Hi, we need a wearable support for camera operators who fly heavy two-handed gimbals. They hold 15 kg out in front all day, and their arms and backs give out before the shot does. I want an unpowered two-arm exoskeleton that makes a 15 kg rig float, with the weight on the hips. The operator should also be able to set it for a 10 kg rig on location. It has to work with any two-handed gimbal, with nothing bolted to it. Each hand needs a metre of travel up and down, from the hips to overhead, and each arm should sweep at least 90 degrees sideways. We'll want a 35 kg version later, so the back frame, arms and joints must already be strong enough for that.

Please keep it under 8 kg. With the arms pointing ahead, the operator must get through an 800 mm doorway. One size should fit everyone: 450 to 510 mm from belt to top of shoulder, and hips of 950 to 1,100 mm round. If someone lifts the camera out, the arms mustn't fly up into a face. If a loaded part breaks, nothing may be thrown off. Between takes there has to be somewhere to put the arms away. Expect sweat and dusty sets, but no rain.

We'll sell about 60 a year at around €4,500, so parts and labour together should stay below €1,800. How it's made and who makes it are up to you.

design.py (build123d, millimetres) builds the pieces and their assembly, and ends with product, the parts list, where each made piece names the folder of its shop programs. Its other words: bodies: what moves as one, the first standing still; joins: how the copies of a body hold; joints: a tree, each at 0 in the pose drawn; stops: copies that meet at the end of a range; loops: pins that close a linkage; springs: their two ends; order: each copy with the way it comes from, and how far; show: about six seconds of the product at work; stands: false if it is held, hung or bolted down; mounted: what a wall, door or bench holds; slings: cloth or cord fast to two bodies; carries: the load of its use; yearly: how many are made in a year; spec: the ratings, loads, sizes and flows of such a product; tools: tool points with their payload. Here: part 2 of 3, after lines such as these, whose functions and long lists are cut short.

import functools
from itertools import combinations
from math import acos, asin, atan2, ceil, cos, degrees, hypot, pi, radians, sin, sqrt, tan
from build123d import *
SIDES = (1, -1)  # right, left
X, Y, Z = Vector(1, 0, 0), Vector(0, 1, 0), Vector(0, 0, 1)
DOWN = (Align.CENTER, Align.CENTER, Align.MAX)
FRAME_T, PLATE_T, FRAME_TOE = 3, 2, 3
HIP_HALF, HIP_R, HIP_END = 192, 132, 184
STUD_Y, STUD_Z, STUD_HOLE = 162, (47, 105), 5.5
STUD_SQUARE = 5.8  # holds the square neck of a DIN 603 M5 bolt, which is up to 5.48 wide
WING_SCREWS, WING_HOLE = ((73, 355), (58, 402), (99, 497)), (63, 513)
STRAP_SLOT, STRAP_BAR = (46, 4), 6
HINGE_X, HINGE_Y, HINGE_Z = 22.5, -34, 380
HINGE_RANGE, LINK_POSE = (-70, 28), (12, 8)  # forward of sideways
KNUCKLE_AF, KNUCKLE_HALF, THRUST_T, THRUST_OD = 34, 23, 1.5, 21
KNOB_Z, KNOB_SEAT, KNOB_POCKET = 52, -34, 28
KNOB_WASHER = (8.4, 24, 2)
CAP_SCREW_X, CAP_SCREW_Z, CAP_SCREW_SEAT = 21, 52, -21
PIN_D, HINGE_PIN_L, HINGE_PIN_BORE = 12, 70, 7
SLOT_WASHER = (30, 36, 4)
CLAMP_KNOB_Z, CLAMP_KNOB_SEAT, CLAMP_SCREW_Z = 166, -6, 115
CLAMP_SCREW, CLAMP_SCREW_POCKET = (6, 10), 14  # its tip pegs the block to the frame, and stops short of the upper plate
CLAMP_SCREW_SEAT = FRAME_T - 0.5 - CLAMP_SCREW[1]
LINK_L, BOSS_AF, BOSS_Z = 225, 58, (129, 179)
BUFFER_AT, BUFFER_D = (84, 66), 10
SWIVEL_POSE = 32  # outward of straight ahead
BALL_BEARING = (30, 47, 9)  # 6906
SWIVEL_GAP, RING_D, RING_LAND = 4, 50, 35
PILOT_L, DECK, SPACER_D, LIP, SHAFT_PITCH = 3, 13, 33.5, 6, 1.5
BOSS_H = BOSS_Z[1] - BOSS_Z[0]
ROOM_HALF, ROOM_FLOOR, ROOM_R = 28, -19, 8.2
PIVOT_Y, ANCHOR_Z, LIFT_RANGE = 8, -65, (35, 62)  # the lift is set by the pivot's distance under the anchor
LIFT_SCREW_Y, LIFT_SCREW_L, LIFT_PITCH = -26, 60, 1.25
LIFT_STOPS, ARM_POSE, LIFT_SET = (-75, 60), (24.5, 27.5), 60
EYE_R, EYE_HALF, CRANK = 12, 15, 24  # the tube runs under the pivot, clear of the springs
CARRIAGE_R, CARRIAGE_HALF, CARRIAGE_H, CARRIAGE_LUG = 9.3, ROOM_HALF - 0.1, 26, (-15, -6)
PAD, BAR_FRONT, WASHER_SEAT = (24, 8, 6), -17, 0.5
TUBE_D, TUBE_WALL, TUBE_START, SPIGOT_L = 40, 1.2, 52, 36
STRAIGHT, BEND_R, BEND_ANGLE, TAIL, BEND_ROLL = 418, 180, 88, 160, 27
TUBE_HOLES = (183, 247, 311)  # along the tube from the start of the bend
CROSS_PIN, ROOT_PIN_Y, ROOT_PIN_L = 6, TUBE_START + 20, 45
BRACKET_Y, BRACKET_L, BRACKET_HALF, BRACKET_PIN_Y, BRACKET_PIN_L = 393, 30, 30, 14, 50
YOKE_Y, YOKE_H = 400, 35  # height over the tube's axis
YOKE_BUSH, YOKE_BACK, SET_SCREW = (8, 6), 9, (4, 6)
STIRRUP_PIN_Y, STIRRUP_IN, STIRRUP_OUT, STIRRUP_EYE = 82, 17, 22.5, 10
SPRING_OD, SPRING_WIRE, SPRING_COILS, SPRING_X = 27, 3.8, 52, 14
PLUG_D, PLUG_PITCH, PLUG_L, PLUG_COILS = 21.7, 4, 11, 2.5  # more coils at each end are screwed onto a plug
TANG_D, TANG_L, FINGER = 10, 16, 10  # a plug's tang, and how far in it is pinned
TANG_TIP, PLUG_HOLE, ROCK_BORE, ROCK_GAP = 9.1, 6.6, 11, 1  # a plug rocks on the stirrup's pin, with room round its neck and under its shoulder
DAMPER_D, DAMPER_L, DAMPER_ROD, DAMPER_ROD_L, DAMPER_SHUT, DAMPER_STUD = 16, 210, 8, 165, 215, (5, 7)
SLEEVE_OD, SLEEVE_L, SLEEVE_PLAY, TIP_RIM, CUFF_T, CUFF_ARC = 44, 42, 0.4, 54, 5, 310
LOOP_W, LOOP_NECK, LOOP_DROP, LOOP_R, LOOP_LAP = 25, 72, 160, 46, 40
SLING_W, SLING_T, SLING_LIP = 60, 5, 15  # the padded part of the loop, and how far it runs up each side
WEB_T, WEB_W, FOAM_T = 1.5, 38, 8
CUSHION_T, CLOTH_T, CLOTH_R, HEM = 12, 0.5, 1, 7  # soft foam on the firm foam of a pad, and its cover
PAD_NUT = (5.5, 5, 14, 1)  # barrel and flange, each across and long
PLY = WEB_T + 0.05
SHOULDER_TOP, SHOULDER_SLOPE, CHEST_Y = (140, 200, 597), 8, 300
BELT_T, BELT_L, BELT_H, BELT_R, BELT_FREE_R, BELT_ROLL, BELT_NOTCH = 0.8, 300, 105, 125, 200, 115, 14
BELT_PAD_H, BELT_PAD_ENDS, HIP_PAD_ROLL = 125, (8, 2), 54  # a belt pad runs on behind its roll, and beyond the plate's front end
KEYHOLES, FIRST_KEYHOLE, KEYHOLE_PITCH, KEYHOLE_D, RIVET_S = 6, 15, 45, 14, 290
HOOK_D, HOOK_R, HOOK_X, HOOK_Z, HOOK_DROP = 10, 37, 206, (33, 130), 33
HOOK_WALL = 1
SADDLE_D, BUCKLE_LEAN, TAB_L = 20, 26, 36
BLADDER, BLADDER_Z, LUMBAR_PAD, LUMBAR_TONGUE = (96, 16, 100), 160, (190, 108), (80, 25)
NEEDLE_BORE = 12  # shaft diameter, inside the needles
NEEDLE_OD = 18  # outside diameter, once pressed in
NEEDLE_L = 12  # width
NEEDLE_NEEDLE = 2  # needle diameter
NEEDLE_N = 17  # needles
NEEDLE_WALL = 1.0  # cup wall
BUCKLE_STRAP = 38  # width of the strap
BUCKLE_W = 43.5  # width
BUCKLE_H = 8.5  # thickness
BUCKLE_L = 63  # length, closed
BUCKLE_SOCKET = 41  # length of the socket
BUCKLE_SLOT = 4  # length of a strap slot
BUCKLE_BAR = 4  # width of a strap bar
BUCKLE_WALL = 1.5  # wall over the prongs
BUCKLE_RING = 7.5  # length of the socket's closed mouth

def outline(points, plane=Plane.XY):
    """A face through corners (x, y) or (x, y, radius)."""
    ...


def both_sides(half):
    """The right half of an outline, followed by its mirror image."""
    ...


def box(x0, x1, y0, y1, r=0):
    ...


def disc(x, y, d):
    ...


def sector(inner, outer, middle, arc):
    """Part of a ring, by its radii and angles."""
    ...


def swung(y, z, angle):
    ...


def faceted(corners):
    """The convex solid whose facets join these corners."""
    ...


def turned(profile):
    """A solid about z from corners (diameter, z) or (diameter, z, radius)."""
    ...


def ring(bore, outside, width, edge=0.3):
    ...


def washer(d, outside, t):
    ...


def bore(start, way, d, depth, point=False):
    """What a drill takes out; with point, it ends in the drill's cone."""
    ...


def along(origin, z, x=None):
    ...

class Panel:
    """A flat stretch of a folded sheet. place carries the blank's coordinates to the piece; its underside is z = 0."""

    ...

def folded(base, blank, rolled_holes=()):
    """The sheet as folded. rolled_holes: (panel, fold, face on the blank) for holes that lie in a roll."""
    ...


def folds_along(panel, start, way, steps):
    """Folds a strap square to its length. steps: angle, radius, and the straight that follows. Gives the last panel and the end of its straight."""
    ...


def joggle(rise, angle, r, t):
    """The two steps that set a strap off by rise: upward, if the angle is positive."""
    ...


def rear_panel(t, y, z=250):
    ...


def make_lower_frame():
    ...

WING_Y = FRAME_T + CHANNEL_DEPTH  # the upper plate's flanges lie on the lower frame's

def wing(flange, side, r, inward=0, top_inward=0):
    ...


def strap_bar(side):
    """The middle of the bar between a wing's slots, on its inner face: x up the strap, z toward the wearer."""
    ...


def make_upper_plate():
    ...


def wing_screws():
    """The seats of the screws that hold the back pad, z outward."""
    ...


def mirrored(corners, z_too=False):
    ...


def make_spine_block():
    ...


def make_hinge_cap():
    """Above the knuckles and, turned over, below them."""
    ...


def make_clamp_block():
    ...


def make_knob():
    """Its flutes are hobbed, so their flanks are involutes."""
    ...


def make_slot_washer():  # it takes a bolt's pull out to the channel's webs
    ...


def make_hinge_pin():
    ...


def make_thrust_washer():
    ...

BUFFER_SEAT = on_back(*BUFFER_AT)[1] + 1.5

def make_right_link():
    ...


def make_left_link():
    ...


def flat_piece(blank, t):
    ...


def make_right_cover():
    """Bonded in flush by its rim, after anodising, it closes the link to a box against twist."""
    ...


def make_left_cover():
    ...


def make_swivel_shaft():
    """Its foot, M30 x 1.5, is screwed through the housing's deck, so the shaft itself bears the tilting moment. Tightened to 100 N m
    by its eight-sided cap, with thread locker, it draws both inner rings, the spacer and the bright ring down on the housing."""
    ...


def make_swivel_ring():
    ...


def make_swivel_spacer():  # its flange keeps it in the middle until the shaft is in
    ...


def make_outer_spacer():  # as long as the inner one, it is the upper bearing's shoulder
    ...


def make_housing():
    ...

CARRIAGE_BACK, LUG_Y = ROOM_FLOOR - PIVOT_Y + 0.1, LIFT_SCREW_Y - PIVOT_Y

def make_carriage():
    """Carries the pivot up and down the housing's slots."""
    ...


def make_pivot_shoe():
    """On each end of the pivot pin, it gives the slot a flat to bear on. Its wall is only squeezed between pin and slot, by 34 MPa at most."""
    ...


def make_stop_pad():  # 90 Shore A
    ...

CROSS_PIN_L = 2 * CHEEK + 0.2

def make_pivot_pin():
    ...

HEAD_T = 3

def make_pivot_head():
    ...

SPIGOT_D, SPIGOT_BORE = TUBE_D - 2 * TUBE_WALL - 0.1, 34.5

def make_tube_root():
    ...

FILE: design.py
def tube_frame(side, angle, beyond=0):
    """On the tube's axis, so far round its bend: y along it, z square to the bend's plane."""
    centre = Pos(-side * BEND_R, 0, 0)
    return Pos(0, STRAIGHT, -CRANK) * Rot(0, side * BEND_ROLL, 0) * centre * Rot(0, 0, side * angle) * centre.inverse() * Pos(0, beyond, 0)


def tube_holes(side):
    """Start, way, diameter and depth: two for cross pins, and the row along the top of the bend."""
    pins = [(Vector(TUBE_D / 2, y, -CRANK), -X, CROSS_PIN, TUBE_D + 1) for y in (ROOT_PIN_Y, BRACKET_Y + BRACKET_PIN_Y)]
    arc = radians(BEND_ANGLE) * BEND_R
    frames = [Plane(tube_frame(side, degrees(min(s, arc) / BEND_R), max(s - arc, 0))) for s in TUBE_HOLES]
    tops = [Plane(frame.origin, z_dir=Z - frame.y_dir * frame.y_dir.Z) for frame in frames]
    return pins + [(top.origin + top.z_dir * (TUBE_D / 2), -top.z_dir, 5, 6) for top in tops]


def make_right_tube():
    spots = [tube_frame(1, *at).position for at in ((0,), (BEND_ANGLE / 2,), (BEND_ANGLE,), (BEND_ANGLE, TAIL))]
    with BuildPart() as tube:
        with BuildLine():
            Line((0, TUBE_START, -CRANK), spots[0])
            ThreePointArc(*spots[:3])
            Line(*spots[2:])
        with BuildSketch(Plane((0, TUBE_START, -CRANK), x_dir=Z, z_dir=Y)):
            Circle(TUBE_D / 2)
            Circle(TUBE_D / 2 - TUBE_WALL, mode=Mode.SUBTRACT)
        sweep()
        add([bore(start - way, way, d, depth + 1) for start, way, d, depth in tube_holes(1)], mode=Mode.SUBTRACT)
    return tube.part


def make_left_tube():
    with BuildPart() as tube:
        add(mirror(make_right_tube(), Plane.YZ, mode=Mode.PRIVATE))
    return tube.part


MOUTH_HALF, MOUTH_DEPTH = BRACKET_HALF - YOKE_BUSH[1], 20
MOUTH = [(10, TUBE_D / 2 + 2, 12), (MOUTH_HALF, 5.5, 4.2), (MOUTH_HALF, 51, 12), (0, 62, 36)]
KEY_HOLE, KEY_Z = 7, YOKE_H - 2  # through the nose, for the yoke's set screw
NOSE_ROOM, NOSE_FLOOR = (-20, 20, MOUTH[0][1], 43), 24


def make_spring_bracket():
    """Bonded and pinned to the tube. y from its mouth, z from the tube's axis."""
    wall = TUBE_D / 2 + 2.5
    collar = [(9.5, -wall), (wall, -9.5)]
    hood = [*collar, (BRACKET_HALF, 22), (BRACKET_HALF, 48), (16, 62)]
    with BuildPart() as bracket:
        add(faceted(mirrored([(x, y, z) for x, z in hood for y in (0, MOUTH_DEPTH + 2)] + [(x, BRACKET_L, z) for x, z in (*collar, (wall, 9.5), (9.5, wall + 3))])))
        extrude(outline(both_sides(MOUTH), Plane.XZ), MOUTH_DEPTH, dir=Y, mode=Mode.SUBTRACT)
        extrude(Plane.XZ * box(*NOSE_ROOM, 4.2), NOSE_FLOOR, dir=Y, mode=Mode.SUBTRACT)
        add([bore((0, -1, 0), Y, TUBE_D + 0.2, 40), bore((0, 0, KEY_Z), Y, KEY_HOLE, 40), bore((-40, BRACKET_PIN_Y, 0), X, CROSS_PIN, 80),
             bore((-40, YOKE_Y - BRACKET_Y, YOKE_H), X, YOKE_BUSH[0], 80)], mode=Mode.SUBTRACT)
    return bracket.part


YOKE_HALF = MOUTH_HALF - 0.2
YOKE_SECTION, YOKE_EDGE = [(YOKE_HALF, -8), (YOKE_HALF, 5), (13, 15)], 1.5
SOCKET_L = TANG_L + 0.3


def tang_sockets(face, way):
    """For the plugs of both springs."""
    return [bore((side * SPRING_X, face, 0), way, TANG_D, SOCKET_L) for side in SIDES]


def make_spring_yoke():
    """A set screw holds it on its solid pin, which rocks in the bracket's bushes. It backs the pin up on each side of both tangs."""
    with BuildPart() as yoke:
        extrude(Pos(0, -FINGER, 0) * outline(both_sides(YOKE_SECTION), Plane.XZ), FINGER + YOKE_BACK, dir=Y)
        chamfer(yoke.faces().sort_by(Axis.Y)[0].edges(), YOKE_EDGE)
        add([*tang_sockets(-FINGER, Y), bore((-40, 0, 0), X, CROSS_PIN, 80), bore((0, 0, 0), Y, SET_SCREW[0], 20)], mode=Mode.SUBTRACT)
    return yoke.part


BUSH_OD, STIRRUP_BAR = 15, 7
SPRING_START = STIRRUP_PIN_Y + FINGER
STIRRUP_L, BRIDGE_Y = SPRING_START - ROCK_GAP, STIRRUP_PIN_Y - 8
STIRRUP_TOP = [(STIRRUP_L, STIRRUP_BAR), (STIRRUP_PIN_Y - 3, STIRRUP_BAR), (BRIDGE_Y, STIRRUP_BAR - 1), (66, 3.5, 6), (56, 3.5, 10), (40, 8.2), (18, 8.2, 10), swung(STIRRUP_EYE, 0, 78)]
STIRRUP_BOTTOM = [swung(STIRRUP_EYE, 0, -50), (20, 1.5, 8), (37, 1.5, 10), (STIRRUP_PIN_Y, -STIRRUP_BAR), (STIRRUP_L, -STIRRUP_BAR)]


def make_stirrup():
    """Hangs both springs on the anchor pin. Its sockets centre the plugs at their pin only, so the dampers line themselves up when the arm twists or sinks into its pad.
    Its legs pass beside the root's eye, bowed to clear the carriage and the housing's brow."""
    with BuildPart() as stirrup:
        with BuildSketch(Plane.YZ):
            Circle(STIRRUP_EYE)
            add(outline(STIRRUP_TOP + STIRRUP_BOTTOM))
        extrude(amount=STIRRUP_OUT, both=True)
        extrude(box(-STIRRUP_IN, STIRRUP_IN, -30, BRIDGE_Y, 3.2), 15, dir=Z, both=True, mode=Mode.SUBTRACT)
        add([*tang_sockets(SPRING_START, -Y), bore((-40, 0, 0), X, BUSH_OD, 80), bore((-40, STIRRUP_PIN_Y, 0), X, CROSS_PIN, 80)], mode=Mode.SUBTRACT)
        add([bore((side * SPRING_X, SPRING_START, 0), -Y, ROCK_BORE, FINGER) for side in SIDES], mode=Mode.SUBTRACT)
    return stirrup.part


BUSH_L, BUSH_FLANGE = STIRRUP_OUT - STIRRUP_IN, ROOM_HALF - STIRRUP_OUT - 0.1
BUSH_PROFILE = [(PIN_D + 0.05, -BUSH_L), (BUSH_OD - 0.6, -BUSH_L), (BUSH_OD - 0.04, 0.5 - BUSH_L), (BUSH_OD - 0.04, 0), (BUSH_OD + 1.5, 0), (BUSH_OD + 1.5, BUSH_FLANGE), (PIN_D + 0.05, BUSH_FLANGE)]


def make_stirrup_bush():
    return turned(BUSH_PROFILE)


def spring_line(lift, angle):
    """Length and slope of the line from the anchor to the yoke's pin."""
    y, z = swung(YOKE_Y, YOKE_H - CRANK, angle)
    return hypot(y, z - lift), degrees(atan2(z - lift, y))


SPRING_SPAN = spring_line(LIFT_SET, ARM_POSE[0])[0]
SPRING_FITTED, SPRING_FREE = SPRING_SPAN - SPRING_START - FINGER, SPRING_COILS * SPRING_WIRE + 2 * PLUG_L
PLUG_PROFILE = [(TANG_TIP - 1, -TANG_L), (TANG_TIP, 0.5 - TANG_L), (TANG_D - 0.1, -FINGER), (TANG_D - 0.1, 0), (PLUG_D, 0), (PLUG_D, PLUG_L)]
PLUG_TAP, PLUG_CORE = 9, (4.2, 12)


def make_spring_plug():
    """The wire lies in its coarse thread, and grips it the harder the more it is pulled. It is tapped for the damper."""
    with BuildPart() as plug:
        add(turned([(0, -TANG_L), *PLUG_PROFILE, (0, PLUG_L)]))
        add([bore((-10, 0, -FINGER), X, PLUG_HOLE, 20), bore((0, 0, PLUG_L), -Z, DAMPER_STUD[0], PLUG_TAP), bore((0, 0, PLUG_L), -Z, *PLUG_CORE, True)], mode=Mode.SUBTRACT)
    return plug.part


# Tip: z along the tube from its end

TIP_T, TIP_PLUG_L, TIP_BORE = 4, 11, 35
TIP_PROFILE = [(SPIGOT_D - 1.5, -TIP_PLUG_L), (SPIGOT_D, 1 - TIP_PLUG_L), (SPIGOT_D, 0), (TIP_RIM, 0), (TIP_RIM, TIP_T - 2), (TIP_RIM - 4, TIP_T)]


def make_tip_plug():
    return turned([*TIP_PROFILE, (0, TIP_T), (0, 2), (TIP_BORE, 2), (TIP_BORE, -TIP_PLUG_L)])


COLLAR_L = 6
COLLAR_PROFILE = [(TUBE_D + 0.2, -COLLAR_L), (TUBE_D + 3, -COLLAR_L), (TIP_RIM, -2), (TIP_RIM, 0), (TUBE_D + 0.2, 0)]


def make_tip_collar():
    return turned(COLLAR_PROFILE)


def make_cuff_sleeve():
    return washer(TUBE_D + SLEEVE_PLAY, SLEEVE_OD, SLEEVE_L)


def tip_frame(side):
    """The middle of the cuff in the arm's frame, z out of the tube."""
    return tube_frame(side, BEND_ANGLE, TAIL - 0.2 - SLEEVE_L / 2) * Rot(-90, 0, 0)


TIP_RISE = round(degrees(pi / 2 - acos(Plane(Rot(sum(ARM_POSE) / 2, 0, 0) * tip_frame(1)).z_dir.Z)))


TAIL_END, LOOP_LINE = 63, 14  # under the sleeve's axis, and where the loop's plumb line meets that axis


def cuff_strap():
    """Drawn tight round the sleeve, so that it cannot pass the rims. The hand strap is box-stitched between its tails.
    x across, y up, z along the sleeve."""
    r, neck_r, straight, gap = SLEEVE_OD / 2, 2, 2, (WEB_T + PLY) / 2
    reach = r + WEB_T + neck_r
    turn = degrees(acos((gap + WEB_T + neck_r) / hypot(reach, straight)) - atan2(straight, reach))
    outward = X.rotate(Axis.Z, -turn)
    base = Panel(WEB_T, along(outward * r, outward, outward.cross(Z)), (straight / 2, 0))
    tails = [folds_along(base, X * straight, X, [(turn, neck_r, 0)])[0], folds_along(base, Vector(), -X, [(-180 - 2 * turn, r, straight), (turn, neck_r, 0)])[0]]
    return base, box(*sorted(tail.flat((0, -TAIL_END, 0)).X for tail in tails), -WEB_W / 2, WEB_W / 2), ()


def make_cuff_strap():
    return folded(*cuff_strap())


PLUMB = -Y.rotate(Axis.X, TIP_RISE)


def hand_strap():
    """The wrist loop: one straight strip, whose two narrow ends are sewn in aslant so that it hangs plumb under the rising tip."""
    neck_r, drop = 6, LOOP_DROP - LOOP_NECK
    neck, radii = neck_r + WEB_T + 0.025, LOOP_R + WEB_T + neck_r
    lean, run = degrees(asin(radii / hypot(drop, neck)) - atan2(neck, drop)), sqrt(drop**2 + neck**2 - radii**2)
    base = Panel(WEB_T, along(Vector(0.025, 0, LOOP_LINE) + PLUMB * LOOP_NECK, X, PLUMB), (-LOOP_LAP / 2, 0))
    end = folds_along(base, Vector(), X, [(lean, neck_r, run), (-180 - 2 * lean, LOOP_R, run), (lean, neck_r, LOOP_LAP)])[1]
    flare = base.folds[0]["allowance"]
    edge = [(-LOOP_LAP, LOOP_W / 2), (flare + 2, LOOP_W / 2), (flare + run - SLING_LIP, SLING_W / 2, 20)]
    edge += [(end.X - LOOP_LAP - x, *rest) for x, *rest in reversed(edge)]
    return base, outline(edge + [(x, -y, *r) for x, y, *r in reversed(edge)]), ()


def make_hand_strap():
    return folded(*hand_strap())


def sling_pad():
    """Mesh-faced foam in the bottom of the loop. It spreads the rated 74 N over 60 x 80: 15 kPa on the wrist."""
    flank = hand_strap()[0].folds[0]["panel"]
    start, angle = flank.folds[0]["frame"].origin, flank.folds[0]["angle"]
    base = Panel(SLING_T, flank.place * Pos(start - Z * SLING_T), (-SLING_LIP / 2, 0))
    end = folds_along(base, Vector(), X, [(angle, LOOP_R - SLING_T, SLING_LIP)])[1]
    return base, box(-SLING_LIP, end.X, -SLING_W / 2, SLING_W / 2, 8), ()


def make_sling_pad():
    return folded(*sling_pad())


def cuff():
    r, outward = SLEEVE_OD / 2 + WEB_T, X.rotate(Axis.Z, 90 - CUFF_ARC / 2)
    base = Panel(CUFF_T, along(outward * r, outward, Z.cross(outward)), (-1, 0))
    base.bend((0, 0), (1, 0), -CUFF_ARC, r)
    return base, box(-2, base.folds[0]["allowance"] + 2, 1 - SLEEVE_L / 2, SLEEVE_L / 2 - 1), ()


def make_cuff():
    return folded(*cuff())


# Harness

PAD_Y = WING_Y + PLATE_T


def shoulder_planes(side, inward=0):
    """Over the shoulder and down the chest: origin and inward normal."""
    down = Vector(-side * sin(radians(SHOULDER_SLOPE)), 0, -cos(radians(SHOULDER_SLOPE)))
    return (Vector(side * SHOULDER_TOP[0], *SHOULDER_TOP[1:]) + down * inward, down), ((0, CHEST_Y - inward, 0), -Y)


SHOULDER_R, CHEST_R = 40, 75


def back_pad():
    """Firm cloth-faced foam behind the wings, running on over both shoulders. Its nuts are sunk in it, under the cushions."""
    base, panels = rear_panel(FOAM_T, PAD_Y, 400), {}
    for side in SIDES:
        facet, top = wing(base, side, FOAM_T, PLATE_T, PLATE_T + WEB_T)
        top.inside = top.flat(strap_bar(side).origin)
        over, chest = shoulder_planes(side, WEB_T)
        shoulder = top.fold(*over, SHOULDER_R - FOAM_T)
        panels[side] = facet, top, shoulder, shoulder.fold(*chest, CHEST_R - FOAM_T)
    facet, top, shoulder, chest = panels[1]
    above = lambda x, y: (*tuple(shoulder.flat((x, y, 0), Z))[:2], 0)
    half = [base.seen(97, 329, 8), base.seen(102, 340), facet.seen(140, 474), top.seen(166, 530), above(182, 170), above(178, 215),
            chest.seen(168, 505), chest.seen(166, 485, 12), chest.seen(89, 485, 12), chest.seen(88, 505), above(84, 215), above(82, 170),
            top.seen(64, 545), top.seen(56, 510), base.seen(36, 465), base.seen(0, 452, 30)]
    holes = [disc(*panel.seen(*seat_on(side, k))[:2], 6) for side in SIDES for k, panel in enumerate((base, base, panels[side][1]))]
    return base, outline(both_sides(half)) - holes, ()


def seat_on(side, k):
    point = (wing_screws()[SIDES.index(side) * len(WING_SCREWS) + k] * Pos(0, 0, -PLATE_T)).position
    return point.X, point.Z


def make_back_pad():
    return folded(*back_pad())


# Round a shoulder blade: the corners on the flange (0), the side facet (1) and the top facet (2)
CUSHION_RIMS = [(0, [(42, 447), (30, 420), (30, 338), (94, 338)]), (1, [(100, 364), (124, 464)]), (2, [(128, 482), (130, 512), (76, 528), (62, 484)]), (1, [(56, 468)])]


def wing_layer(side, t, inward):
    """The three flats of a layer that lies so far inside the back pad's outer face."""
    base = Panel(t, along((0, PAD_Y + inward, 0), Y, -X), (-side * 50, 380))
    return base, *wing(base, side, CUSHION_T, PLATE_T + inward, PLATE_T + WEB_T + inward)


def back_cushion(side):
    """Soft foam between the nuts and a shoulder blade. With pad and cushion squeezed to half, the nuts still lie 4 under the surface."""
    flats = wing_layer(side, CUSHION_T, FOAM_T)
    return flats[0], outline([flats[k].seen(side * x, z) for k, rim in CUSHION_RIMS for x, z in rim]), ()


def flap(panel, a, b, depth, hem=0):
    """Folds a cover down over its cushion's edge from a to b, and its hem outward. Gives the flap on the blank."""
    half, way = (b - a).length / 2 - CLOTH_R - CLOTH_T, (b - a).normalized().cross(Z)
    way *= 1 if way.dot(a - panel.inside) > 0 else -1
    start = (a + b) / 2 - way * (CLOTH_R - 0.05)
    wall = panel.bend(start, way, -90, CLOTH_R, half + 0.5)
    end = start + way * (panel.folds[-1]["allowance"] + depth - CLOTH_R)
    if hem:
        end = folds_along(wall, end - way * (CLOTH_R + CLOTH_T), way, [(90, CLOTH_R, hem - 2 * CLOTH_R)])[1]
    return Location(panel.folds[-1]["frame"]) * box(-1, (end - start).length, -half, half)


def back_cover(side):
    """Cloth over the cushion and down its edges, bonded to the back pad by its hems."""
    under, over = wing_layer(side, CUSHION_T, FOAM_T), wing_layer(side, CLOTH_T, FOAM_T + CUSHION_T)
    rims = [(over[k], [over[k].flat(under[k].at(under[k].seen(side * x, z))) for x, z in rim]) for k, rim in CUSHION_RIMS]
    over[2].inside = sum(rims[2][1], Vector()) / len(rims[2][1])
    face = offset(outline([tuple(p)[:2] for _, rim in rims for p in rim]), -CLOTH_R, kind=Kind.INTERSECTION, mode=Mode.PRIVATE)
    return over[0], face + [flap(panel, a, b, CUSHION_T, HEM) for panel, rim in rims for a, b in zip(rim, rim[1:])], ()


def make_right_back_cushion():
    return folded(*back_cushion(1))


def make_left_back_cushion():
    return folded(*back_cushion(-1))


def make_right_back_cover():
    return folded(*back_cover(1))


def make_left_back_cover():
    return folded(*back_cover(-1))


ADJUSTER_AT, HUMP = 35, (50, 2, 3, 2.5)  # along the strap from the bar; angle, foot radius, flank, crown radius
HUMP_RADII = HUMP[1] + HUMP[3] + PLY + WEB_T
HUMP_L = 2 * (HUMP_RADII * sin(radians(HUMP[0])) + HUMP[2] * cos(radians(HUMP[0])))
TOP_TAIL, HIP_TAIL = 100, 120  # free beyond the adjuster's middle and the buckle's ladder lock
CHEST_LAP, FLANK_R = (450, 500), 25  # the heights between which the side strap is sewn on the shoulder strap
BUCKLE_BAR_R = 2.4
SOCKET_EYE = BUCKLE_BAR - BUCKLE_SOCKET  # the inner edge of the socket's strap bar
LOCK_BAR = (BUCKLE_L - BUCKLE_SOCKET - 1.5 * BUCKLE_BAR - BUCKLE_SLOT, 2.85)  # x and z of the round bar in the plug's ladder lock
TAB_END = 12


def tab_frame(side):
    """On the shell at the upper stud: x up toward the buckle, z outward."""
    return along((side * HIP_HALF, STUD_Y, STUD_Z[1]), X * side, (0, sin(radians(BUCKLE_LEAN)), cos(radians(BUCKLE_LEAN))))


def buckle_frame(side):
    return tab_frame(side) * Pos(TAB_L - SOCKET_EYE, 0, WEB_T + BUCKLE_BAR_R - BUCKLE_H / 2)


def webbing_eye(panel, start, way, r, run):
    """Folds webbing up and back onto itself, where it is sewn. Gives the ply that comes back."""
    return folds_along(panel, start, way, [(180, r, run), *joggle(2 * r - 0.05, 25, 2, panel.t)])[0]


def at_height(panel, z):
    """How far along a straight tape its middle line reaches this height."""
    return (z - panel.plane.origin.Z) / panel.plane.x_dir.Z


def shoulder_strap(side):
    """A straight tape over the shoulder. Its rear end goes round the bar of a wing and back through the adjuster, which locks both plies,
    and lies free beyond. x = 0 on the bar."""
    bar, (angle, foot, flank, crown) = strap_bar(side), HUMP
    base = Panel(WEB_T, Location(bar.offset(PLY)), (5, 0))
    hump = lambda panel: X * panel.flat(bar.from_local_coords((ADJUSTER_AT - HUMP_L / 2, 0, 0))).X
    (top, down), front = shoulder_planes(side)
    back = folds_along(base, X * (-STRAP_BAR / 2), -X, [(-180, (PLY + PLATE_T + 0.05) / 2, STRAP_BAR - 0.3), *joggle(PLY + PLATE_T, -60, WEB_T, WEB_T)])[0]
    tail, end = folds_along(back, hump(back), -X, [(angle, foot, flank), (-2 * angle, crown + PLY, flank), (angle, foot, TOP_TAIL - HUMP_L / 2)])
    tail.fold(top - down * 0.05, -down, SHOULDER_R + PLY)
    rising = folds_along(base, hump(base), X, [(-angle, foot + PLY, flank), (2 * angle, crown, flank), (-angle, foot + PLY, 0)])[0]
    chest = rising.fold(top, down, SHOULDER_R).fold(*front, CHEST_R)
    return base, box(end.X, at_height(chest, CHEST_LAP[0]), -WEB_W / 2, WEB_W / 2), ()


def make_right_shoulder_strap():
    return folded(*shoulder_strap(1))


def make_left_shoulder_strap():
    return folded(*shoulder_strap(-1))


def side_strap(side):
    """A straight tape, box-stitched aslant on the shoulder strap. It passes under the arm and through the ladder lock of the hip buckle,
    where a pull on its tail tightens the harness. x as on the buckle."""
    base = Panel(WEB_T, buckle_frame(side) * Pos(0, 0, LOCK_BAR[1] - BUCKLE_BAR_R - WEB_T), (40, 0))
    (angle, _, slope), _ = joggle(2 * BUCKLE_BAR_R - 0.05, 65, (BUCKLE_BAR_R + WEB_T) / 2, WEB_T)
    end = folds_along(base, X * LOCK_BAR[0], -X, [(180 + angle, BUCKLE_BAR_R, slope), (-angle, WEB_T, HIP_TAIL)])[1]
    chest = base.fold((0, CHEST_Y + 0.05, 0), Y, FLANK_R)
    return base, box(end.X, at_height(chest, CHEST_LAP[1]), -WEB_W / 2, WEB_W / 2), ()


def make_right_side_strap():
    return folded(*side_strap(1))


def make_left_side_strap():
    return folded(*side_strap(-1))


def buckle_tab():
    """Doubled round the socket's bar and stitched down its length. The stud passes through both plies."""
    base = Panel(WEB_T, Location())
    holes = 0, webbing_eye(base, X * TAB_L, X, BUCKLE_BAR_R, BUCKLE_BAR).flat(Vector()).X
    return base, box(-TAB_END, holes[1] + TAB_END, -WEB_W / 2, WEB_W / 2, 10) - [disc(s, 0, STUD_HOLE) for s in holes], ()


def make_buckle_tab():
    return folded(*buckle_tab())


# The plates are thin and springy: rolled wide, they bend to the hips at 85 MPa, and open flat at 140. The straps close over every pair of keyholes,
# for girths of about 850 to 1250 inside the pads; pulled tight on the last pair, they draw the band in to 800. The plates stand on the second pair.
BELT_Z, BELT_X, BELT_FRONT = sum(STUD_Z) / 2, HIP_HALF - FRAME_T - BELT_R, STUD_Y + BELT_R
BELT_ROWS = [z - BELT_Z for z in STUD_Z]
KEYHOLE_S = [FIRST_KEYHOLE + k * KEYHOLE_PITCH for k in range(KEYHOLES)]
BELT_MEAN = BELT_R - BELT_T / 2
ROLL_END, BELT_SCREW_S = KEYHOLE_S[1] + BELT_MEAN * pi / 2, (*KEYHOLE_S[::4], BELT_L - BELT_NOTCH - 12)
STUD_RISE = 0.17  # the rim of a stud's head stands on the hollow of the plate


def belt_panel(t, inward):
    """The straight front end, and the roll behind it. x along the belt from the plate's rear end, y down from its middle, the underside outward."""
    base = Panel(t, along((BELT_X + ROLL_END, BELT_FRONT - inward, 0), -Y, -X), (ROLL_END + 5, 0))
    base.bend((ROLL_END, 0), (-1, 0), BELT_ROLL, BELT_R - inward - t)
    return base


def belt_screws():
    """The seats of the screws that hold a belt pad, z outward."""
    return [Pos(BELT_X - max(s - ROLL_END, 0), STUD_Y) * Rot(0, 0, degrees((min(s, ROLL_END) - KEYHOLE_S[1]) / BELT_MEAN)) * along((BELT_R, 0, 0), X, Z) for s in BELT_SCREW_S]


def belt_plate():
    base = belt_panel(BELT_T, 0)
    keyhole = (disc(9, 0, KEYHOLE_D) + box(-STUD_SQUARE / 2, 9, -STUD_SQUARE / 2, STUD_SQUARE / 2)).faces()[0]
    holes = [Pos(s, y) * keyhole for s in KEYHOLE_S for y in BELT_ROWS] + [disc(s, 0, 4.5) for s in BELT_SCREW_S[:-1]]
    lobe = [(0, BELT_H / 2, 10), (BELT_L, BELT_H / 2, 10), (BELT_L, BELT_NOTCH + 2, 10)]
    blank = outline([*lobe, (BELT_L - BELT_NOTCH - 2, 0, 6), *((x, -y, r) for x, y, r in reversed(lobe))])
    blank -= [disc(BELT_SCREW_S[-1], 0, 4.5), *(disc(RIVET_S, y, 4.2) for y in BELT_ROWS)]
    return base, blank, [(base, base.folds[0], hole) for hole in holes]


def make_belt_plate():
    return folded(*belt_plate())


def belt_layer(t, inward):
    """A layer of a belt pad, so far inside the plate, and where it ends on its blank."""
    base = belt_panel(t, BELT_T + inward)
    return base, (ROLL_END - base.folds[0]["allowance"] - BELT_PAD_ENDS[0], BELT_L + BELT_PAD_ENDS[1])

def belt_pad():
    """Firm cloth-faced foam, with its nuts sunk in it. Held only by three screws on its middle line, it lifts off the keyholes."""
    base, ends = belt_layer(FOAM_T, 0)
    roll = base.folds[0]
    holes = [disc(ROLL_END - (ROLL_END - s) * roll["allowance"] / radians(BELT_ROLL) / BELT_MEAN, 0, 8) for s in BELT_SCREW_S[:-1]]
    return base, box(*ends, -BELT_PAD_H / 2, BELT_PAD_H / 2, 1) - disc(BELT_SCREW_S[-1], 0, 8), [(base, roll, hole) for hole in holes]


def make_belt_pad():
    return folded(*belt_pad())


def belt_cushion():
    """Soft foam between the nuts and the hip."""
    base, ends = belt_layer(CUSHION_T, FOAM_T)
    return base, box(*ends, -BELT_PAD_H / 2, BELT_PAD_H / 2, 1), ()


def make_belt_cushion():
    return folded(*belt_cushion())


def belt_cover():
    """Cloth over the cushion, and down both its ends to the back of the pad."""
    base, (rear, front) = belt_layer(CLOTH_T, FOAM_T + CUSHION_T)
    down, inset = [(-90, CLOTH_R, FOAM_T + CUSHION_T - CLOTH_R)], CLOTH_R - 0.05
    ends = folds_along(base.folds[0]["panel"], X * (rear + inset), -X, down)[1], folds_along(base, X * (front - inset), X, down)[1]
    return base, box(*(end.X for end in ends), -BELT_PAD_H / 2, BELT_PAD_H / 2), ()


def make_belt_cover():
    return folded(*belt_cover())


def gusset_blank():
    """It closes the cover above and below. Its seam stands out as a welt. About the middle of the belt's roll."""
    outer = BELT_R - BELT_T
    inner = outer - FOAM_T - CUSHION_T - 3 * CLOTH_T
    rear, front = (end + 2 * CLOTH_T for end in BELT_PAD_ENDS)
    return sector(inner, outer, 90 - BELT_ROLL / 2, BELT_ROLL) + [box(ROLL_END - BELT_L - front, 0, inner, outer), Rot(0, 0, 90 - BELT_ROLL) * box(inner, outer, -rear, 0)]


def make_belt_gusset():
    return flat_piece(gusset_blank(), CLOTH_T)


def hip_pad():
    base = rear_panel(FOAM_T, WING_Y, 60)
    for side in SIDES:
        base.bend((-side * (HIP_HALF - HIP_R), 0), (-side, 0), HIP_PAD_ROLL, HIP_R - FRAME_T - FOAM_T)
    half = HIP_HALF - HIP_R + base.folds[0]["allowance"] + 10
    return base, outline(both_sides([(55, 22), (half, 40, 8), (half, 113, 8), (95, 98), (55, 98)])), ()


def make_hip_pad():
    return folded(*hip_pad())


def lumbar_pad():
    """It carries the bladder. Its tongue is bonded to the hip pad, so both stay in the small of the back, and the upper plate slides behind them."""
    base, (w, h), (tongue, lap) = rear_panel(FOAM_T, PAD_Y + BLADDER[1], BLADDER_Z), LUMBAR_PAD, LUMBAR_TONGUE
    low, high = BLADDER_Z - h / 2, BLADDER_Z + h / 2
    end = folds_along(base, Y * (low - 4), -Y, joggle(PLATE_T + BLADDER[1] - FOAM_T, -40, FOAM_T, FOAM_T))[1]
    return base, outline(both_sides([(tongue / 2, end.Y - lap, 10), (tongue / 2, low, 3), (w / 2, low, 30), (w / 2, high, 30)])), ()


def make_lumbar_pad():
    return folded(*lumbar_pad())


RIVET_X = belt_panel(BELT_T, 0).at((RIVET_S, 0)).X
BELT_STRAP = (25, 2, 410)  # width, thickness, length from the rivet: the rivets stand 360 apart on the last keyholes
STRAP_LAP, STRAP_WASHER = 20, (4.3, 12, 1)  # each way from the rivet


BUCKLE_FOOT, BUCKLE_BRIDGE, TAIL_ROLL = 2.2, 4.4, 70


def belt_strap():
    """Its end is doubled and bar-tacked, and riveted through both plies. It rises to the bridge of the buckle on the other belt plate.
    Its tail lies round that plate, and is turned back."""
    w, t, length = BELT_STRAP
    base = Panel(t, Location())
    holes = 0, webbing_eye(base, -X * STRAP_LAP, -X, t, t).flat(Vector()).X
    raised = folds_along(base, X * (STRAP_LAP + 2), X, joggle(BUCKLE_BRIDGE, 12, 10, t))[0]
    r = BELT_R + BUCKLE_BRIDGE
    tip = folds_along(raised, X * raised.flat((RIVET_X + BELT_X, 0, 0)).X, X, [(-TAIL_ROLL, r, 3), (180, t, 3)])
    folds_along(*tip, X, [(degrees((length - tip[1].X - 12) / (r + 3.5 * t)), r + 3 * t, 0)])
    end = holes[1] - STRAP_LAP
    return base, outline([(end, -w / 2), (length, -w / 2, 10), (length, w / 2, 10), (end, w / 2)]) - [disc(s, 0, 4.1) for s in holes], ()


def make_belt_strap():
    return folded(*belt_strap())


def make_hook():
    """An idle arm is parked under it, by its bare tube, with the link swung back. Its throat is 64 wide. x outward from its long leg."""
    low, high = HOOK_Z
    with BuildPart() as hook:
        with BuildLine():
            Line((0, 0, low), (0, 0, high))
            ThreePointArc((0, 0, high), (HOOK_R, 0, high + HOOK_R), (2 * HOOK_R, 0, high))
            Line((2 * HOOK_R, 0, high), (2 * HOOK_R, 0, high - HOOK_DROP))
        with BuildSketch(Plane.XY.offset(low)):
            Circle(HOOK_D / 2)
            Circle(HOOK_D / 2 - HOOK_WALL, mode=Mode.SUBTRACT)
        sweep()
        add([bore((-10, 0, z), X, STUD_HOLE, 20) for z in STUD_Z], mode=Mode.SUBTRACT)
    return hook.part


SADDLE_FOOT, SADDLE_GROOVE = 2.5, 2  # a washer or the buckle's doubled tab lies under it
SADDLE_H = HOOK_X - HIP_HALF - SADDLE_FOOT - HOOK_D / 2 + SADDLE_GROOVE


def make_hook_saddle():
    with BuildPart() as saddle:
        add(washer(STUD_HOLE, SADDLE_D, SADDLE_H))
        add(bore((-20, 0, SADDLE_H - SADDLE_GROOVE + HOOK_D / 2), X, HOOK_D, 40), mode=Mode.SUBTRACT)
    return saddle.part


# Bought parts

def screw(d, length, head, key, key_depth, top):
    with BuildPart() as part:
        add(turned([(0, -length), (d - 1.2 if d > 4 else d - 0.6, -length), (d, 0.6 - length if d > 4 else 0.3 - length), (d, 0), *head, (0, top)]))
        with BuildSketch(Plane.XY.offset(top)):
            RegularPolygon(key / 2, 6, major_radius=False)
        extrude(amount=-key_depth, mode=Mode.SUBTRACT)
    return part.part


def cap_screw(d, length):
    """ISO 4762"""
    head, key = {6: (10, 5), 8: (13, 6)}[d]
    return screw(d, length, [(head, 0), (head, 0.9 * d), (0.9 * head, d)], key, 0.55 * d, d)


def button_screw(d, length):
    """ISO 7380"""
    head, key = {4: (7.6, 2.5), 6: (10.5, 4), 8: (14, 5)}[d]
    k = 0.55 * d
    return screw(d, length, [(head, 0), (head, 0.15 * k), (0.8 * head, 0.72 * k, 0.45 * d), (0.45 * head, k)], key, 0.6 * k, k)


def set_screw(d, length):
    """ISO 4026"""
    return screw(d, length, [], d / 2, 0.55 * d, 0)


def nut(d, across, high):
    with BuildPart() as part:
        with BuildSketch():
            RegularPolygon(across / 2, 6, major_radius=False)
            Circle(d / 2, mode=Mode.SUBTRACT)
        extrude(amount=high)
    return part.part


def dowel(d, length):
    c = d / 10
    return turned([(0, 0), (d - 2 * c, 0), (d, c), (d, length - c), (d - 2 * c, length), (0, length)])


def spring_pin(length):
    """ISO 8752, as it sits in its hole."""
    wall, lead, slot = 1.2, 1.2, 0.6
    with BuildPart() as pin:
        with Locations((0, 0, -length / 2)):
            Cylinder(CROSS_PIN / 2, length)
            chamfer(pin.edges().filter_by(GeomType.CIRCLE), lead, 0.5 * wall)
            Cylinder(CROSS_PIN / 2 - wall, length, mode=Mode.SUBTRACT)
        with Locations((0, -CROSS_PIN / 2, -length / 2)):
            Box(slot, CROSS_PIN, length, mode=Mode.SUBTRACT)
    return pin.part


def rivet(grip):
    return turned([(0, -grip - 2.4), (5.6, -grip - 2.2, 2.5), (7, -grip), (4, -grip), (4, 0), (7, 0), (5.6, 2.2, 2.5), (0, 2.4)])


CARRIAGE_BOLTS = {5: (13, 3, 3.5, 4.48, 16), 8: (20, 4.5, 5, 7.19, 22)}  # DIN 603: head, its height, neck, shank, thread length


def carriage_bolt(d, length):
    head, k, neck, shank, thread = CARRIAGE_BOLTS[d]
    dome = (head**2 / 4 + k**2) / (2 * k)
    with BuildPart() as bolt:
        with Locations((0, 0, k - dome)):
            Sphere(dome)
        split(bisect_by=Plane.XY, keep=Keep.TOP)
        Box(d, d, neck, align=DOWN)
        add(turned([(0, -length), (d - 1, -length), (d, 0.5 - length), (d, thread - length), (shank, thread - length), (shank, -1), (0, -1)]))
    return bolt.part


def make_yoke_bush():
    d, length = YOKE_BUSH
    return turned([(CROSS_PIN + 0.03, 0), (d - 0.4, 0), (d, 0.6), (d, length - 0.6), (d - 0.4, length), (CROSS_PIN + 0.03, length)])


def make_inner_ring():
    return ring(BALL_BEARING[0], 36, BALL_BEARING[2])


def make_outer_ring():
    """With its balls and seals."""
    _, d, w = BALL_BEARING
    return turned([(36.1, 0.4), (42, 0.4), (42, 0), (d - 0.6, 0), (d, 0.3), (d, w - 0.3), (d - 0.6, w), (42, w), (42, w - 0.4), (36.1, w - 0.4)])


def make_spring():
    """Cut from close-wound spring that is sold by the metre. It has no loops, which would tire: its end coils are the thread for the plugs."""
    height = SPRING_FITTED - SPRING_WIRE
    with BuildPart() as spring:
        with BuildLine():
            coil = Helix(height / (SPRING_COILS + 2 * PLUG_COILS), height, (SPRING_OD - SPRING_WIRE) / 2, center=(0, 0, SPRING_WIRE / 2))
        with BuildSketch(Plane(coil @ 0, z_dir=coil % 0)):
            Circle(SPRING_WIRE / 2)
        sweep(is_frenet=True)
        with Locations((0, 0, PLUG_L / 2), (0, 0, SPRING_FITTED - PLUG_L / 2)):
            Cylinder(PLUG_D / 2, PLUG_L, mode=Mode.SUBTRACT)
    return spring.part


def make_damper_body():
    """One in every spring, where it also keeps the halves of a broken one in place. Free on its way out. On its way in a flow valve holds it to 0.06 m/s, against 1760 N at most, and a hand may rise at 0.7 m/s.
    An arm that is let go meets its pad at 1.3 m/s with 0.3 J at the most lift, and at 2.4 m/s with 1.1 J at the least. The pad gives by 5.3 degrees."""
    (stud, thread_l), floor = DAMPER_STUD, DAMPER_SHUT - DAMPER_ROD_L
    return turned([(0, -thread_l), (stud, -thread_l), (stud, 0), (DAMPER_D, 0, 1.5), (DAMPER_D, DAMPER_L, 1.5), (DAMPER_ROD + 0.06, DAMPER_L), (DAMPER_ROD + 0.06, floor), (0, floor)])


def make_damper_rod():
    stud, thread_l = DAMPER_STUD
    return turned([(0, -thread_l), (stud, -thread_l), (stud, 0), (DAMPER_ROD, 0), (DAMPER_ROD, DAMPER_ROD_L), (0, DAMPER_ROD_L)])


def thumb_nut(d, lobes, high):
    with BuildPart() as part:
        add(turned([(5, 0), (11, 0), (11, 2), (d - 2, 2), (d, 3), (d, high - 1), (d - 2, high), (5, high)]))
        with PolarLocations(d * 0.62, lobes):
            Cylinder(d * 0.19, 30, mode=Mode.SUBTRACT)
    return part.part


def make_pad_nut():
    d, barrel, flange, t = PAD_NUT
    return turned([(4, 0), (d, 0), (d, -barrel), (flange, -barrel), (flange - 1, -barrel - t), (4, -barrel - t)])


def make_adjuster():
    """z = 0 is the outer face of the outer ply, and the wearer is on +z."""
    angle, _, flank, _ = HUMP
    rise = HUMP_RADII * (1 - cos(radians(angle))) + flank * sin(radians(angle))
    with BuildPart() as adjuster:
        with BuildSketch():
            RectangleRounded(27, WEB_W + 9, 3)
            RectangleRounded(19, WEB_W + 2, 1, mode=Mode.SUBTRACT)
        extrude(amount=-4)
        fillet(adjuster.faces().sort_by(Axis.Z)[0].edges(), 0.9)
        add(bore((0, -WEB_W / 2 - 2, PLY + WEB_T + 1.8 - rise), Y, 3.6, WEB_W + 4))
    return adjuster.part


def make_belt_buckle():
    """A riveted foot, two cheeks, and a lever whose cam bites the strap. z out of the belt plate, x toward the strap's free end."""
    w, t, _ = BELT_STRAP
    with BuildPart() as buckle:
        extrude(box(-9, 42, -w / 2 - 3.5, w / 2 + 3.5, 5), BUCKLE_FOOT)
        extrude(box(10, 26, -w / 2 - 2, w / 2 + 2), BUCKLE_BRIDGE)
        add(bore((0, 0, -1), Z, 4.1, 4), mode=Mode.SUBTRACT)
        for side in SIDES:
            extrude(Plane.XZ.offset(side * (w / 2 + 2)) * outline([(6, 1), (37, 1), (37, 10, 3), (26, 18, 5), (12, 18, 5)]), 1.5, both=True)
        bite = BUCKLE_BRIDGE + t - 0.3
        extrude(outline([(12, bite, 1), (24, bite, 1), (30, 14, 2), (48, 15, 1), (48, 18, 1), (14, 19, 4), (9, 13, 3)], Plane.XZ), w / 2 + 0.6, both=True)
        extrude(Pos(0, 0, 11) * box(28, 43, -8, 8, 3), 10, mode=Mode.SUBTRACT)
    return buckle.part


def make_hook_cap():
    return turned([(0, -2), (13, -2, 4), (13, 22), (HOOK_D - 0.3, 22), (HOOK_D - 0.3, 0), (0, 0)])


def make_hook_plug():
    return turned([(0, -3), (HOOK_D, -3, 2.9), (HOOK_D, 0), (HOOK_D - 2 * HOOK_WALL + 0.1, 0), (HOOK_D - 2 * HOOK_WALL + 0.1, 8), (0, 8)])


HOSE_D, HOSE_BORE, NIPPLE_D = 7, 4, 4.4
HOSE_START, HOSE_END = Vector(BLADDER[0] / 2 + 1, PAD_Y + BLADDER[1] / 2, 160), Vector(191, 92, 140)
PUMP_WAY = Vector(-0.3, 0.8, 0.52).normalized()


def make_bladder():
    w, t, h = BLADDER
    with BuildPart() as bladder:
        with Locations((0, PAD_Y + t / 2, BLADDER_Z)):
            Box(w, t, h)
        fillet(bladder.edges().filter_by(Axis.Y), 14)
        fillet(bladder.faces().filter_by(Axis.Y).edges(), 3)
        add(bore(HOSE_START - X * 2, X, HOSE_BORE - 0.05, 14))
    return bladder.part


def make_hose():
    with BuildPart() as hose:
        with BuildLine():
            FilletPolyline(HOSE_START, HOSE_START + X * 38, (150, 48, 138), (186, 62, 124), HOSE_END - PUMP_WAY * 22, HOSE_END, radius=11)
        with BuildSketch(Plane(HOSE_START, z_dir=X)):
            Circle(HOSE_D / 2)
            Circle(HOSE_BORE / 2, mode=Mode.SUBTRACT)
        sweep()
    return hose.part


def make_valve():
    with BuildPart() as valve:
        add(turned([(0, -7), (NIPPLE_D, -7), (NIPPLE_D, 0), (9, 0), (9, 4), (11, 4), (11, 15), (9, 15), (9, 18), (6.4, 18), (6.4, 26), (0, 26)]))
        with Locations(along((0, 0, 9.5), X)):
            add(turned([(0, 0), (5, 0), (5, 14), (13, 14), (13, 19), (0, 19)]))
    return valve.part


def make_bulb():
    return turned([(6, 0), (12, 0), (12, 6, 8), (40, 22, 22), (40, 56, 24), (10, 70), (0, 70), (0, 8), (6, 8)])


def make_needle_cup():
    with BuildPart() as cup:
        Cylinder(NEEDLE_OD / 2, NEEDLE_L)
        fillet(cup.edges().filter_by(GeomType.CIRCLE), 0.8 * NEEDLE_WALL)  # drawn and rolled over
        Cylinder(NEEDLE_OD / 2 - NEEDLE_WALL, NEEDLE_L - 2 * NEEDLE_WALL, mode=Mode.SUBTRACT)
        Cylinder(NEEDLE_BORE / 2 + 0.2 * NEEDLE_NEEDLE, NEEDLE_L, mode=Mode.SUBTRACT)  # the lips keep the cage in
    return Pos(0, 0, NEEDLE_L / 2) * cup.part


def make_needle_needles():
    middle, room = (NEEDLE_BORE + NEEDLE_NEEDLE) / 2, NEEDLE_L - 2 * NEEDLE_WALL
    with BuildPart() as needles:
        Cylinder(middle + 0.25 * NEEDLE_NEEDLE, room - 0.2)  # the cage
        Cylinder(middle - 0.2 * NEEDLE_NEEDLE, room, mode=Mode.SUBTRACT)
        with PolarLocations(middle, NEEDLE_N):
            Cylinder(NEEDLE_NEEDLE / 2 - 0.01, room - 0.4 * NEEDLE_NEEDLE - 0.6)
    return Pos(0, 0, NEEDLE_L / 2) * needles.part


def make_buckle_socket():
    deep = BUCKLE_SOCKET - 1.6 * BUCKLE_BAR - BUCKLE_SLOT  # the pocket for the prongs
    with BuildPart() as socket:
        with BuildSketch():
            with Locations((-BUCKLE_SOCKET / 2, 0)):
                RectangleRounded(BUCKLE_SOCKET, BUCKLE_W, 0.1 * BUCKLE_W)
            for side in (-1, 1):  # bays where fingers reach the prongs
                with Locations((-BUCKLE_RING - 0.45 * (deep - BUCKLE_RING), side * BUCKLE_W * 0.62)):
                    Ellipse(0.42 * (deep - BUCKLE_RING), 0.27 * BUCKLE_W, mode=Mode.SUBTRACT)
        extrude(amount=BUCKLE_H)
        with BuildSketch(Plane.XZ):  # side view: thinner towards the strap
            Polygon((0, 0), (0, BUCKLE_H), (-deep * 0.7, BUCKLE_H), (-BUCKLE_SOCKET, 0.72 * BUCKLE_H), (-BUCKLE_SOCKET, 0.28 * BUCKLE_H), (-deep * 0.7, 0), align=None)
        extrude(amount=BUCKLE_W, both=True, mode=Mode.INTERSECT)
        fillet(socket.faces().sort_by(Axis.Z)[-1].edges() + socket.faces().sort_by(Axis.Z)[0].edges(), 0.06 * BUCKLE_H)
        with Locations((-deep / 2, 0, BUCKLE_H / 2)):
            Box(deep, 0.84 * BUCKLE_W, BUCKLE_H - 2 * BUCKLE_WALL, mode=Mode.SUBTRACT)
        with Locations((-BUCKLE_RING - 0.43 * (deep - BUCKLE_RING), 0, BUCKLE_H / 2)):  # the windows at the sides
            Box(0.86 * (deep - BUCKLE_RING), BUCKLE_W + 1, BUCKLE_H - 2 * BUCKLE_WALL, mode=Mode.SUBTRACT)
        with Locations((-BUCKLE_SOCKET + BUCKLE_BAR + BUCKLE_SLOT / 2, 0)):
            Box(BUCKLE_SLOT, BUCKLE_STRAP + 1, 3 * BUCKLE_H, mode=Mode.SUBTRACT)
    return socket.part


def make_buckle_plug():
    tip, base = BUCKLE_SOCKET - 1.6 * BUCKLE_BAR - BUCKLE_SLOT - 1, BUCKLE_L - BUCKLE_SOCKET
    arm, thick = 0.42 * BUCKLE_W - 0.2, 0.09 * BUCKLE_W
    with BuildPart() as plug:
        with BuildSketch(Plane.XY.offset(BUCKLE_WALL + 0.2)):
            for side in (-1, 1):  # prongs, each with a shoulder behind the socket's mouth
                with BuildLine():
                    Polyline((1, side * (arm - thick)), (1, side * arm), (-BUCKLE_RING - 0.2, side * arm), (-BUCKLE_RING - 0.2, side * BUCKLE_W / 2))
                    Spline((-BUCKLE_RING - 0.2, side * BUCKLE_W / 2), (-0.5 * (BUCKLE_RING + tip), side * 0.47 * BUCKLE_W), (-tip, side * 0.24 * BUCKLE_W))
                    Polyline((-tip, side * 0.24 * BUCKLE_W), (-tip, side * 0.17 * BUCKLE_W), (-0.5 * (BUCKLE_RING + tip), side * (arm - thick)), (1, side * (arm - thick)))
                make_face()
            with Locations((1 - tip * 0.42, 0)):
                Rectangle(tip * 0.84, 0.12 * BUCKLE_W)  # the guide between them
        extrude(amount=BUCKLE_H - 2 * BUCKLE_WALL - 0.4)
        with BuildSketch(Plane.XZ):  # side view of the half that stays outside
            Polygon((0.1, 0), (0.1, BUCKLE_H), (0.2 * base, BUCKLE_H), (base, 0.7 * BUCKLE_H), (base, 0.3 * BUCKLE_H), (0.2 * base, 0), align=None)
        extrude(amount=BUCKLE_W / 2, both=True)
        fillet(plug.edges().group_by(Axis.X)[-1].filter_by(Axis.Z), 0.1 * BUCKLE_W)
        with Locations((LOCK_BAR[0], 0)):  # the ladder lock: a window with a round bar across it
            Box(2 * BUCKLE_SLOT + BUCKLE_BAR, BUCKLE_STRAP + 1, 3 * BUCKLE_H, mode=Mode.SUBTRACT)
        add(bore((LOCK_BAR[0], -BUCKLE_STRAP / 2 - 1, LOCK_BAR[1]), Y, 2 * BUCKLE_BAR_R - 0.1, BUCKLE_STRAP + 2))
    return plug.part


# Where everything stands, right side first

FRAME = Pos(0, 0, FRAME_TOE)
BLOCK = FRAME * Pos(0, 0, HINGE_Z)
CAPS = [BLOCK, BLOCK * Rot(0, 180, 0)]
LINK = [BLOCK * Pos(side * HINGE_X, HINGE_Y, 0) * Rot(0, 0, 90 - side * (90 - pose)) for side, pose in zip(SIDES, LINK_POSE)]
BOSS = [link * Pos(LINK_L, 0, BOSS_Z[0]) for link in LINK]
HOUSE = [Pos(boss.position - Z * SWIVEL_GAP) * Rot(0, 0, -side * SWIVEL_POSE) for side, boss in zip(SIDES, BOSS)]
LIFTS = [z + sqrt(SPRING_SPAN**2 - y**2) * (1 if z < 0 else -1) for y, z in (swung(YOKE_Y, YOKE_H - CRANK, angle) for angle in ARM_POSE)]
ANCHOR = [house * Pos(0, PIVOT_Y, ANCHOR_Z) for house in HOUSE]
CARRIAGE = [anchor * Pos(0, 0, -lift) for anchor, lift in zip(ANCHOR, LIFTS)]
LIFT_SCREW = [carriage * Pos(0, LUG_Y, CARRIAGE_LUG[0]) for carriage in CARRIAGE]
ARM = [carriage * Rot(angle, 0, 0) for carriage, angle in zip(CARRIAGE, ARM_POSE)]
STIRRUP = [anchor * Rot(spring_line(lift, angle)[1], 0, 0) for anchor, lift, angle in zip(ANCHOR, LIFTS, ARM_POSE)]
YOKE = [stirrup * Pos(0, SPRING_SPAN, 0) for stirrup in STIRRUP]
SPRINGS = [stirrup * along((side * SPRING_X, SPRING_START, 0), Y, X) for stirrup in STIRRUP for side in SIDES]
FAR_ENDS = [spring * Pos(0, 0, SPRING_FITTED) * Rot(180, 0, 0) for spring in SPRINGS]
TIP = [arm * tip_frame(side) for arm, side in zip(ARM, SIDES)]
STRAP = [along(tip.position, Plane(tip).z_dir, Z.cross(Plane(tip).z_dir)) for tip in TIP]
BELT = [FRAME * Pos(0, 0, BELT_Z) * Rot(0, turn, 0) for turn in (0, 180)]
BELT_SCREWS = [belt * seat for belt in BELT for seat in belt_screws()]
STUDS = [FRAME * along((side * HIP_HALF, STUD_Y, z), X * side, Z) for side in SIDES for z in STUD_Z]
HOOK = [FRAME * Pos(side * HOOK_X, STUD_Y, 0) * Rot(0, 0, 90 - side * 90) for side in SIDES]
RIVETS = [FRAME * along((side * RIVET_X, BELT_FRONT, z), Y, X) for side in SIDES for z in STUD_Z]
KNOBS = [cap * Pos(0, KNOB_SEAT, KNOB_Z) for cap in CAPS] + [FRAME * Pos(0, CLAMP_KNOB_SEAT, CLAMP_KNOB_Z)]
NEEDLES = [link * Pos(0, 0, z) for link in LINK for z in (0.5 - KNUCKLE_HALF, KNUCKLE_HALF - 0.5 - NEEDLE_L)]
NEEDLES += [arm * Rot(0, 90, 0) * Pos(0, 0, z) for arm in ARM for z in (0.7 - EYE_HALF, EYE_HALF - 0.7 - NEEDLE_L)]
BALLS = [boss * Pos(0, 0, z) for boss in BOSS for z in (LIP, BOSS_H - BALL_BEARING[2])]
PINS = [place * Rot(0, 90, 0) for place in (*ANCHOR, *CARRIAGE)]
HEADS = [pin * Rot(turn, 0, 0) * Pos(0, 0, CROSS_PIN_L / 2) for pin in PINS for turn in (0, 180)]
PUMP = FRAME * along(HOSE_END, PUMP_WAY, PUMP_WAY.cross(Z))
BACKWARD, FORWARD = Rot(90, 0, 0), Rot(-90, 0, 0)
INSIDE = FRAME_T + PLATE_T  # the inner face of the channel
STRAP_GRIP = 2 * BELT_STRAP[1] - 0.2 + STRAP_WASHER[2]


def across(place, length):
    """For a pin of this length that lies along x, centred."""
    return place * Rot(0, 90, 0) * Pos(0, 0, length / 2)


def copies(shape, places):
    return [place * shape for place in places]


if __name__ == "__main__":
    assembly = Compound(children=[
        FRAME * make_lower_frame(),  # Lower frame-1
        FRAME * make_upper_plate(),  # Upper plate-1
        FRAME * make_clamp_block(),  # Clamp block-1
        FRAME * Pos(0, INSIDE, CLAMP_KNOB_Z) * FORWARD * carriage_bolt(8, 30),  # Clamp bolt-1
        FRAME * Pos(0, CLAMP_SCREW_SEAT, CLAMP_SCREW_Z) * BACKWARD * button_screw(*CLAMP_SCREW),  # Clamp screw-1
        BLOCK * make_spine_block(),  # Spine block-1
        *copies(make_hinge_cap(), CAPS),  # Hinge cap
        *copies(cap_screw(6, 20), [cap * Pos(side * CAP_SCREW_X, CAP_SCREW_SEAT, CAP_SCREW_Z) * BACKWARD for cap in CAPS for side in SIDES]),  # Cap screw
        *copies(make_slot_washer(), [cap * Pos(0, INSIDE, KNOB_Z) * FORWARD for cap in CAPS]),  # Slot washer
        *copies(carriage_bolt(8, 60), [cap * Pos(0, INSIDE + SLOT_WASHER[2], KNOB_Z) * FORWARD for cap in CAPS]),  # Block bolt
        *copies(washer(*KNOB_WASHER), [knob * BACKWARD for knob in KNOBS]),  # Knob washer
        *copies(make_knob(), [knob * BACKWARD * Pos(0, 0, KNOB_WASHER[2]) for knob in KNOBS]),  # Knob
        *copies(make_hinge_pin(), LINK),  # Hinge pin
        *copies(make_thrust_washer(), [link * Rot(turn, 0, 0) * Pos(0, 0, KNUCKLE_HALF + 0.1 * (turn > 0)) for link in LINK for turn in (180, 0)] + [arm * Rot(0, side * 90, 0) * Pos(0, 0, EYE_HALF - WASHER_SEAT) for arm in ARM for side in SIDES]),  # Thrust washer
        *copies(make_needle_cup(), NEEDLES),  # Needle bearing cup
        *copies(make_needle_needles(), NEEDLES),  # Needle bearing needles
        LINK[0] * make_right_link(),  # Right link-1
        LINK[1] * make_left_link(),  # Left link-1
        LINK[0] * make_right_cover(),  # Right link cover-1
        LINK[1] * make_left_cover(),  # Left link cover-1
        *copies(turned([(0, 0), (BUFFER_D, 0), (BUFFER_D, -3, 1), (0, -3)]), [link * Pos(BUFFER_AT[0], side * BUFFER_SEAT, BUFFER_AT[1]) * Rot(-side * 90, 0, 0) for link, side in zip(LINK, SIDES)]),  # Buffer
        *copies(make_outer_ring(), BALLS),  # Ball bearing outer ring
        *copies(make_inner_ring(), BALLS),  # Ball bearing inner ring
        *copies(make_swivel_spacer(), [boss * Pos(0, 0, LIP + BALL_BEARING[2]) for boss in BOSS]),  # Swivel spacer
        *copies(make_outer_spacer(), [boss * Pos(0, 0, LIP + BALL_BEARING[2]) for boss in BOSS]),  # Outer spacer
        *copies(make_swivel_ring(), HOUSE),  # Swivel ring
        *copies(make_swivel_shaft(), HOUSE),  # Swivel shaft
        *copies(make_housing(), HOUSE),  # Housing
        *copies(make_carriage(), CARRIAGE),  # Carriage
        *copies(make_stop_pad(), [carriage * place for carriage in CARRIAGE for place in (Pos(0, BAR_FRONT - PAD[1] / 2, CARRIAGE_LUG[1]), Pos(0, BAR_FRONT, PAD[1] / 2 - CARRIAGE_H) * FORWARD)]),  # Stop pad
        *copies(cap_screw(8, LIFT_SCREW_L), [place * Rot(180, 0, 0) for place in LIFT_SCREW]),  # Lift screw
        *copies(washer(8.4, 16, 1.6), [carriage * Pos(0, LUG_Y, CARRIAGE_LUG[1] + 0.1) for carriage in CARRIAGE]),  # Lift washer
        *copies(nut(8, 13, 4), [carriage * Pos(0, LUG_Y, CARRIAGE_LUG[1] + 1.7) for carriage in CARRIAGE]),  # Lift nut
        *copies(make_pivot_pin(), PINS),  # Pivot pin
        *copies(make_pivot_shoe(), [pin * Rot(turn, 0, 0) * Pos(0, 0, ROOM_HALF) for pin in PINS[2:] for turn in (0, 180)]),  # Pivot shoe
        *copies(make_pivot_head(), HEADS),  # Pivot head
        *copies(button_screw(8, 12), [head * Pos(0, 0, HEAD_T) for head in HEADS]),  # Pivot screw
        *copies(make_tube_root(), ARM),  # Tube root
        ARM[0] * make_right_tube(),  # Right tube-1
        ARM[1] * make_left_tube(),  # Left tube-1
        *copies(spring_pin(ROOT_PIN_L), [across(arm * Pos(0, ROOT_PIN_Y, -CRANK), ROOT_PIN_L) for arm in ARM]),  # Root pin
        *copies(make_spring_bracket(), [arm * Pos(0, BRACKET_Y, -CRANK) for arm in ARM]),  # Spring bracket
        *copies(spring_pin(BRACKET_PIN_L), [across(arm * Pos(0, BRACKET_Y + BRACKET_PIN_Y, -CRANK), BRACKET_PIN_L) for arm in ARM]),  # Bracket pin
        *copies(make_yoke_bush(), [arm * along((side * MOUTH_HALF, YOKE_Y, YOKE_H - CRANK), X * side) for arm in ARM for side in SIDES]),  # Yoke bush
        *copies(dowel(CROSS_PIN, 2 * BRACKET_HALF), [yoke * along((-BRACKET_HALF, 0, 0), X) for yoke in YOKE]),  # Yoke pin
        *copies(make_spring_yoke(), YOKE),  # Spring yoke
        *copies(set_screw(*SET_SCREW), [yoke * Pos(0, CROSS_PIN / 2 + SET_SCREW[1], 0) * FORWARD for yoke in YOKE]),  # Yoke screw
        *copies(make_stirrup(), STIRRUP),  # Stirrup
        *copies(make_stirrup_bush(), [stirrup * Rot(0, side * 90, 0) * Pos(0, 0, STIRRUP_OUT) for stirrup in STIRRUP for side in SIDES]),  # Stirrup bush
        *copies(spring_pin(2 * STIRRUP_OUT), [across(stirrup * Pos(0, STIRRUP_PIN_Y, 0) * Rot(180, 0, 0), 2 * STIRRUP_OUT) for stirrup in STIRRUP]),  # Cross pin
        *copies(make_spring_plug(), SPRINGS + FAR_ENDS),  # Spring plug
        *copies(make_damper_body(), [end * Pos(0, 0, PLUG_L) for end in SPRINGS]),  # Damper body
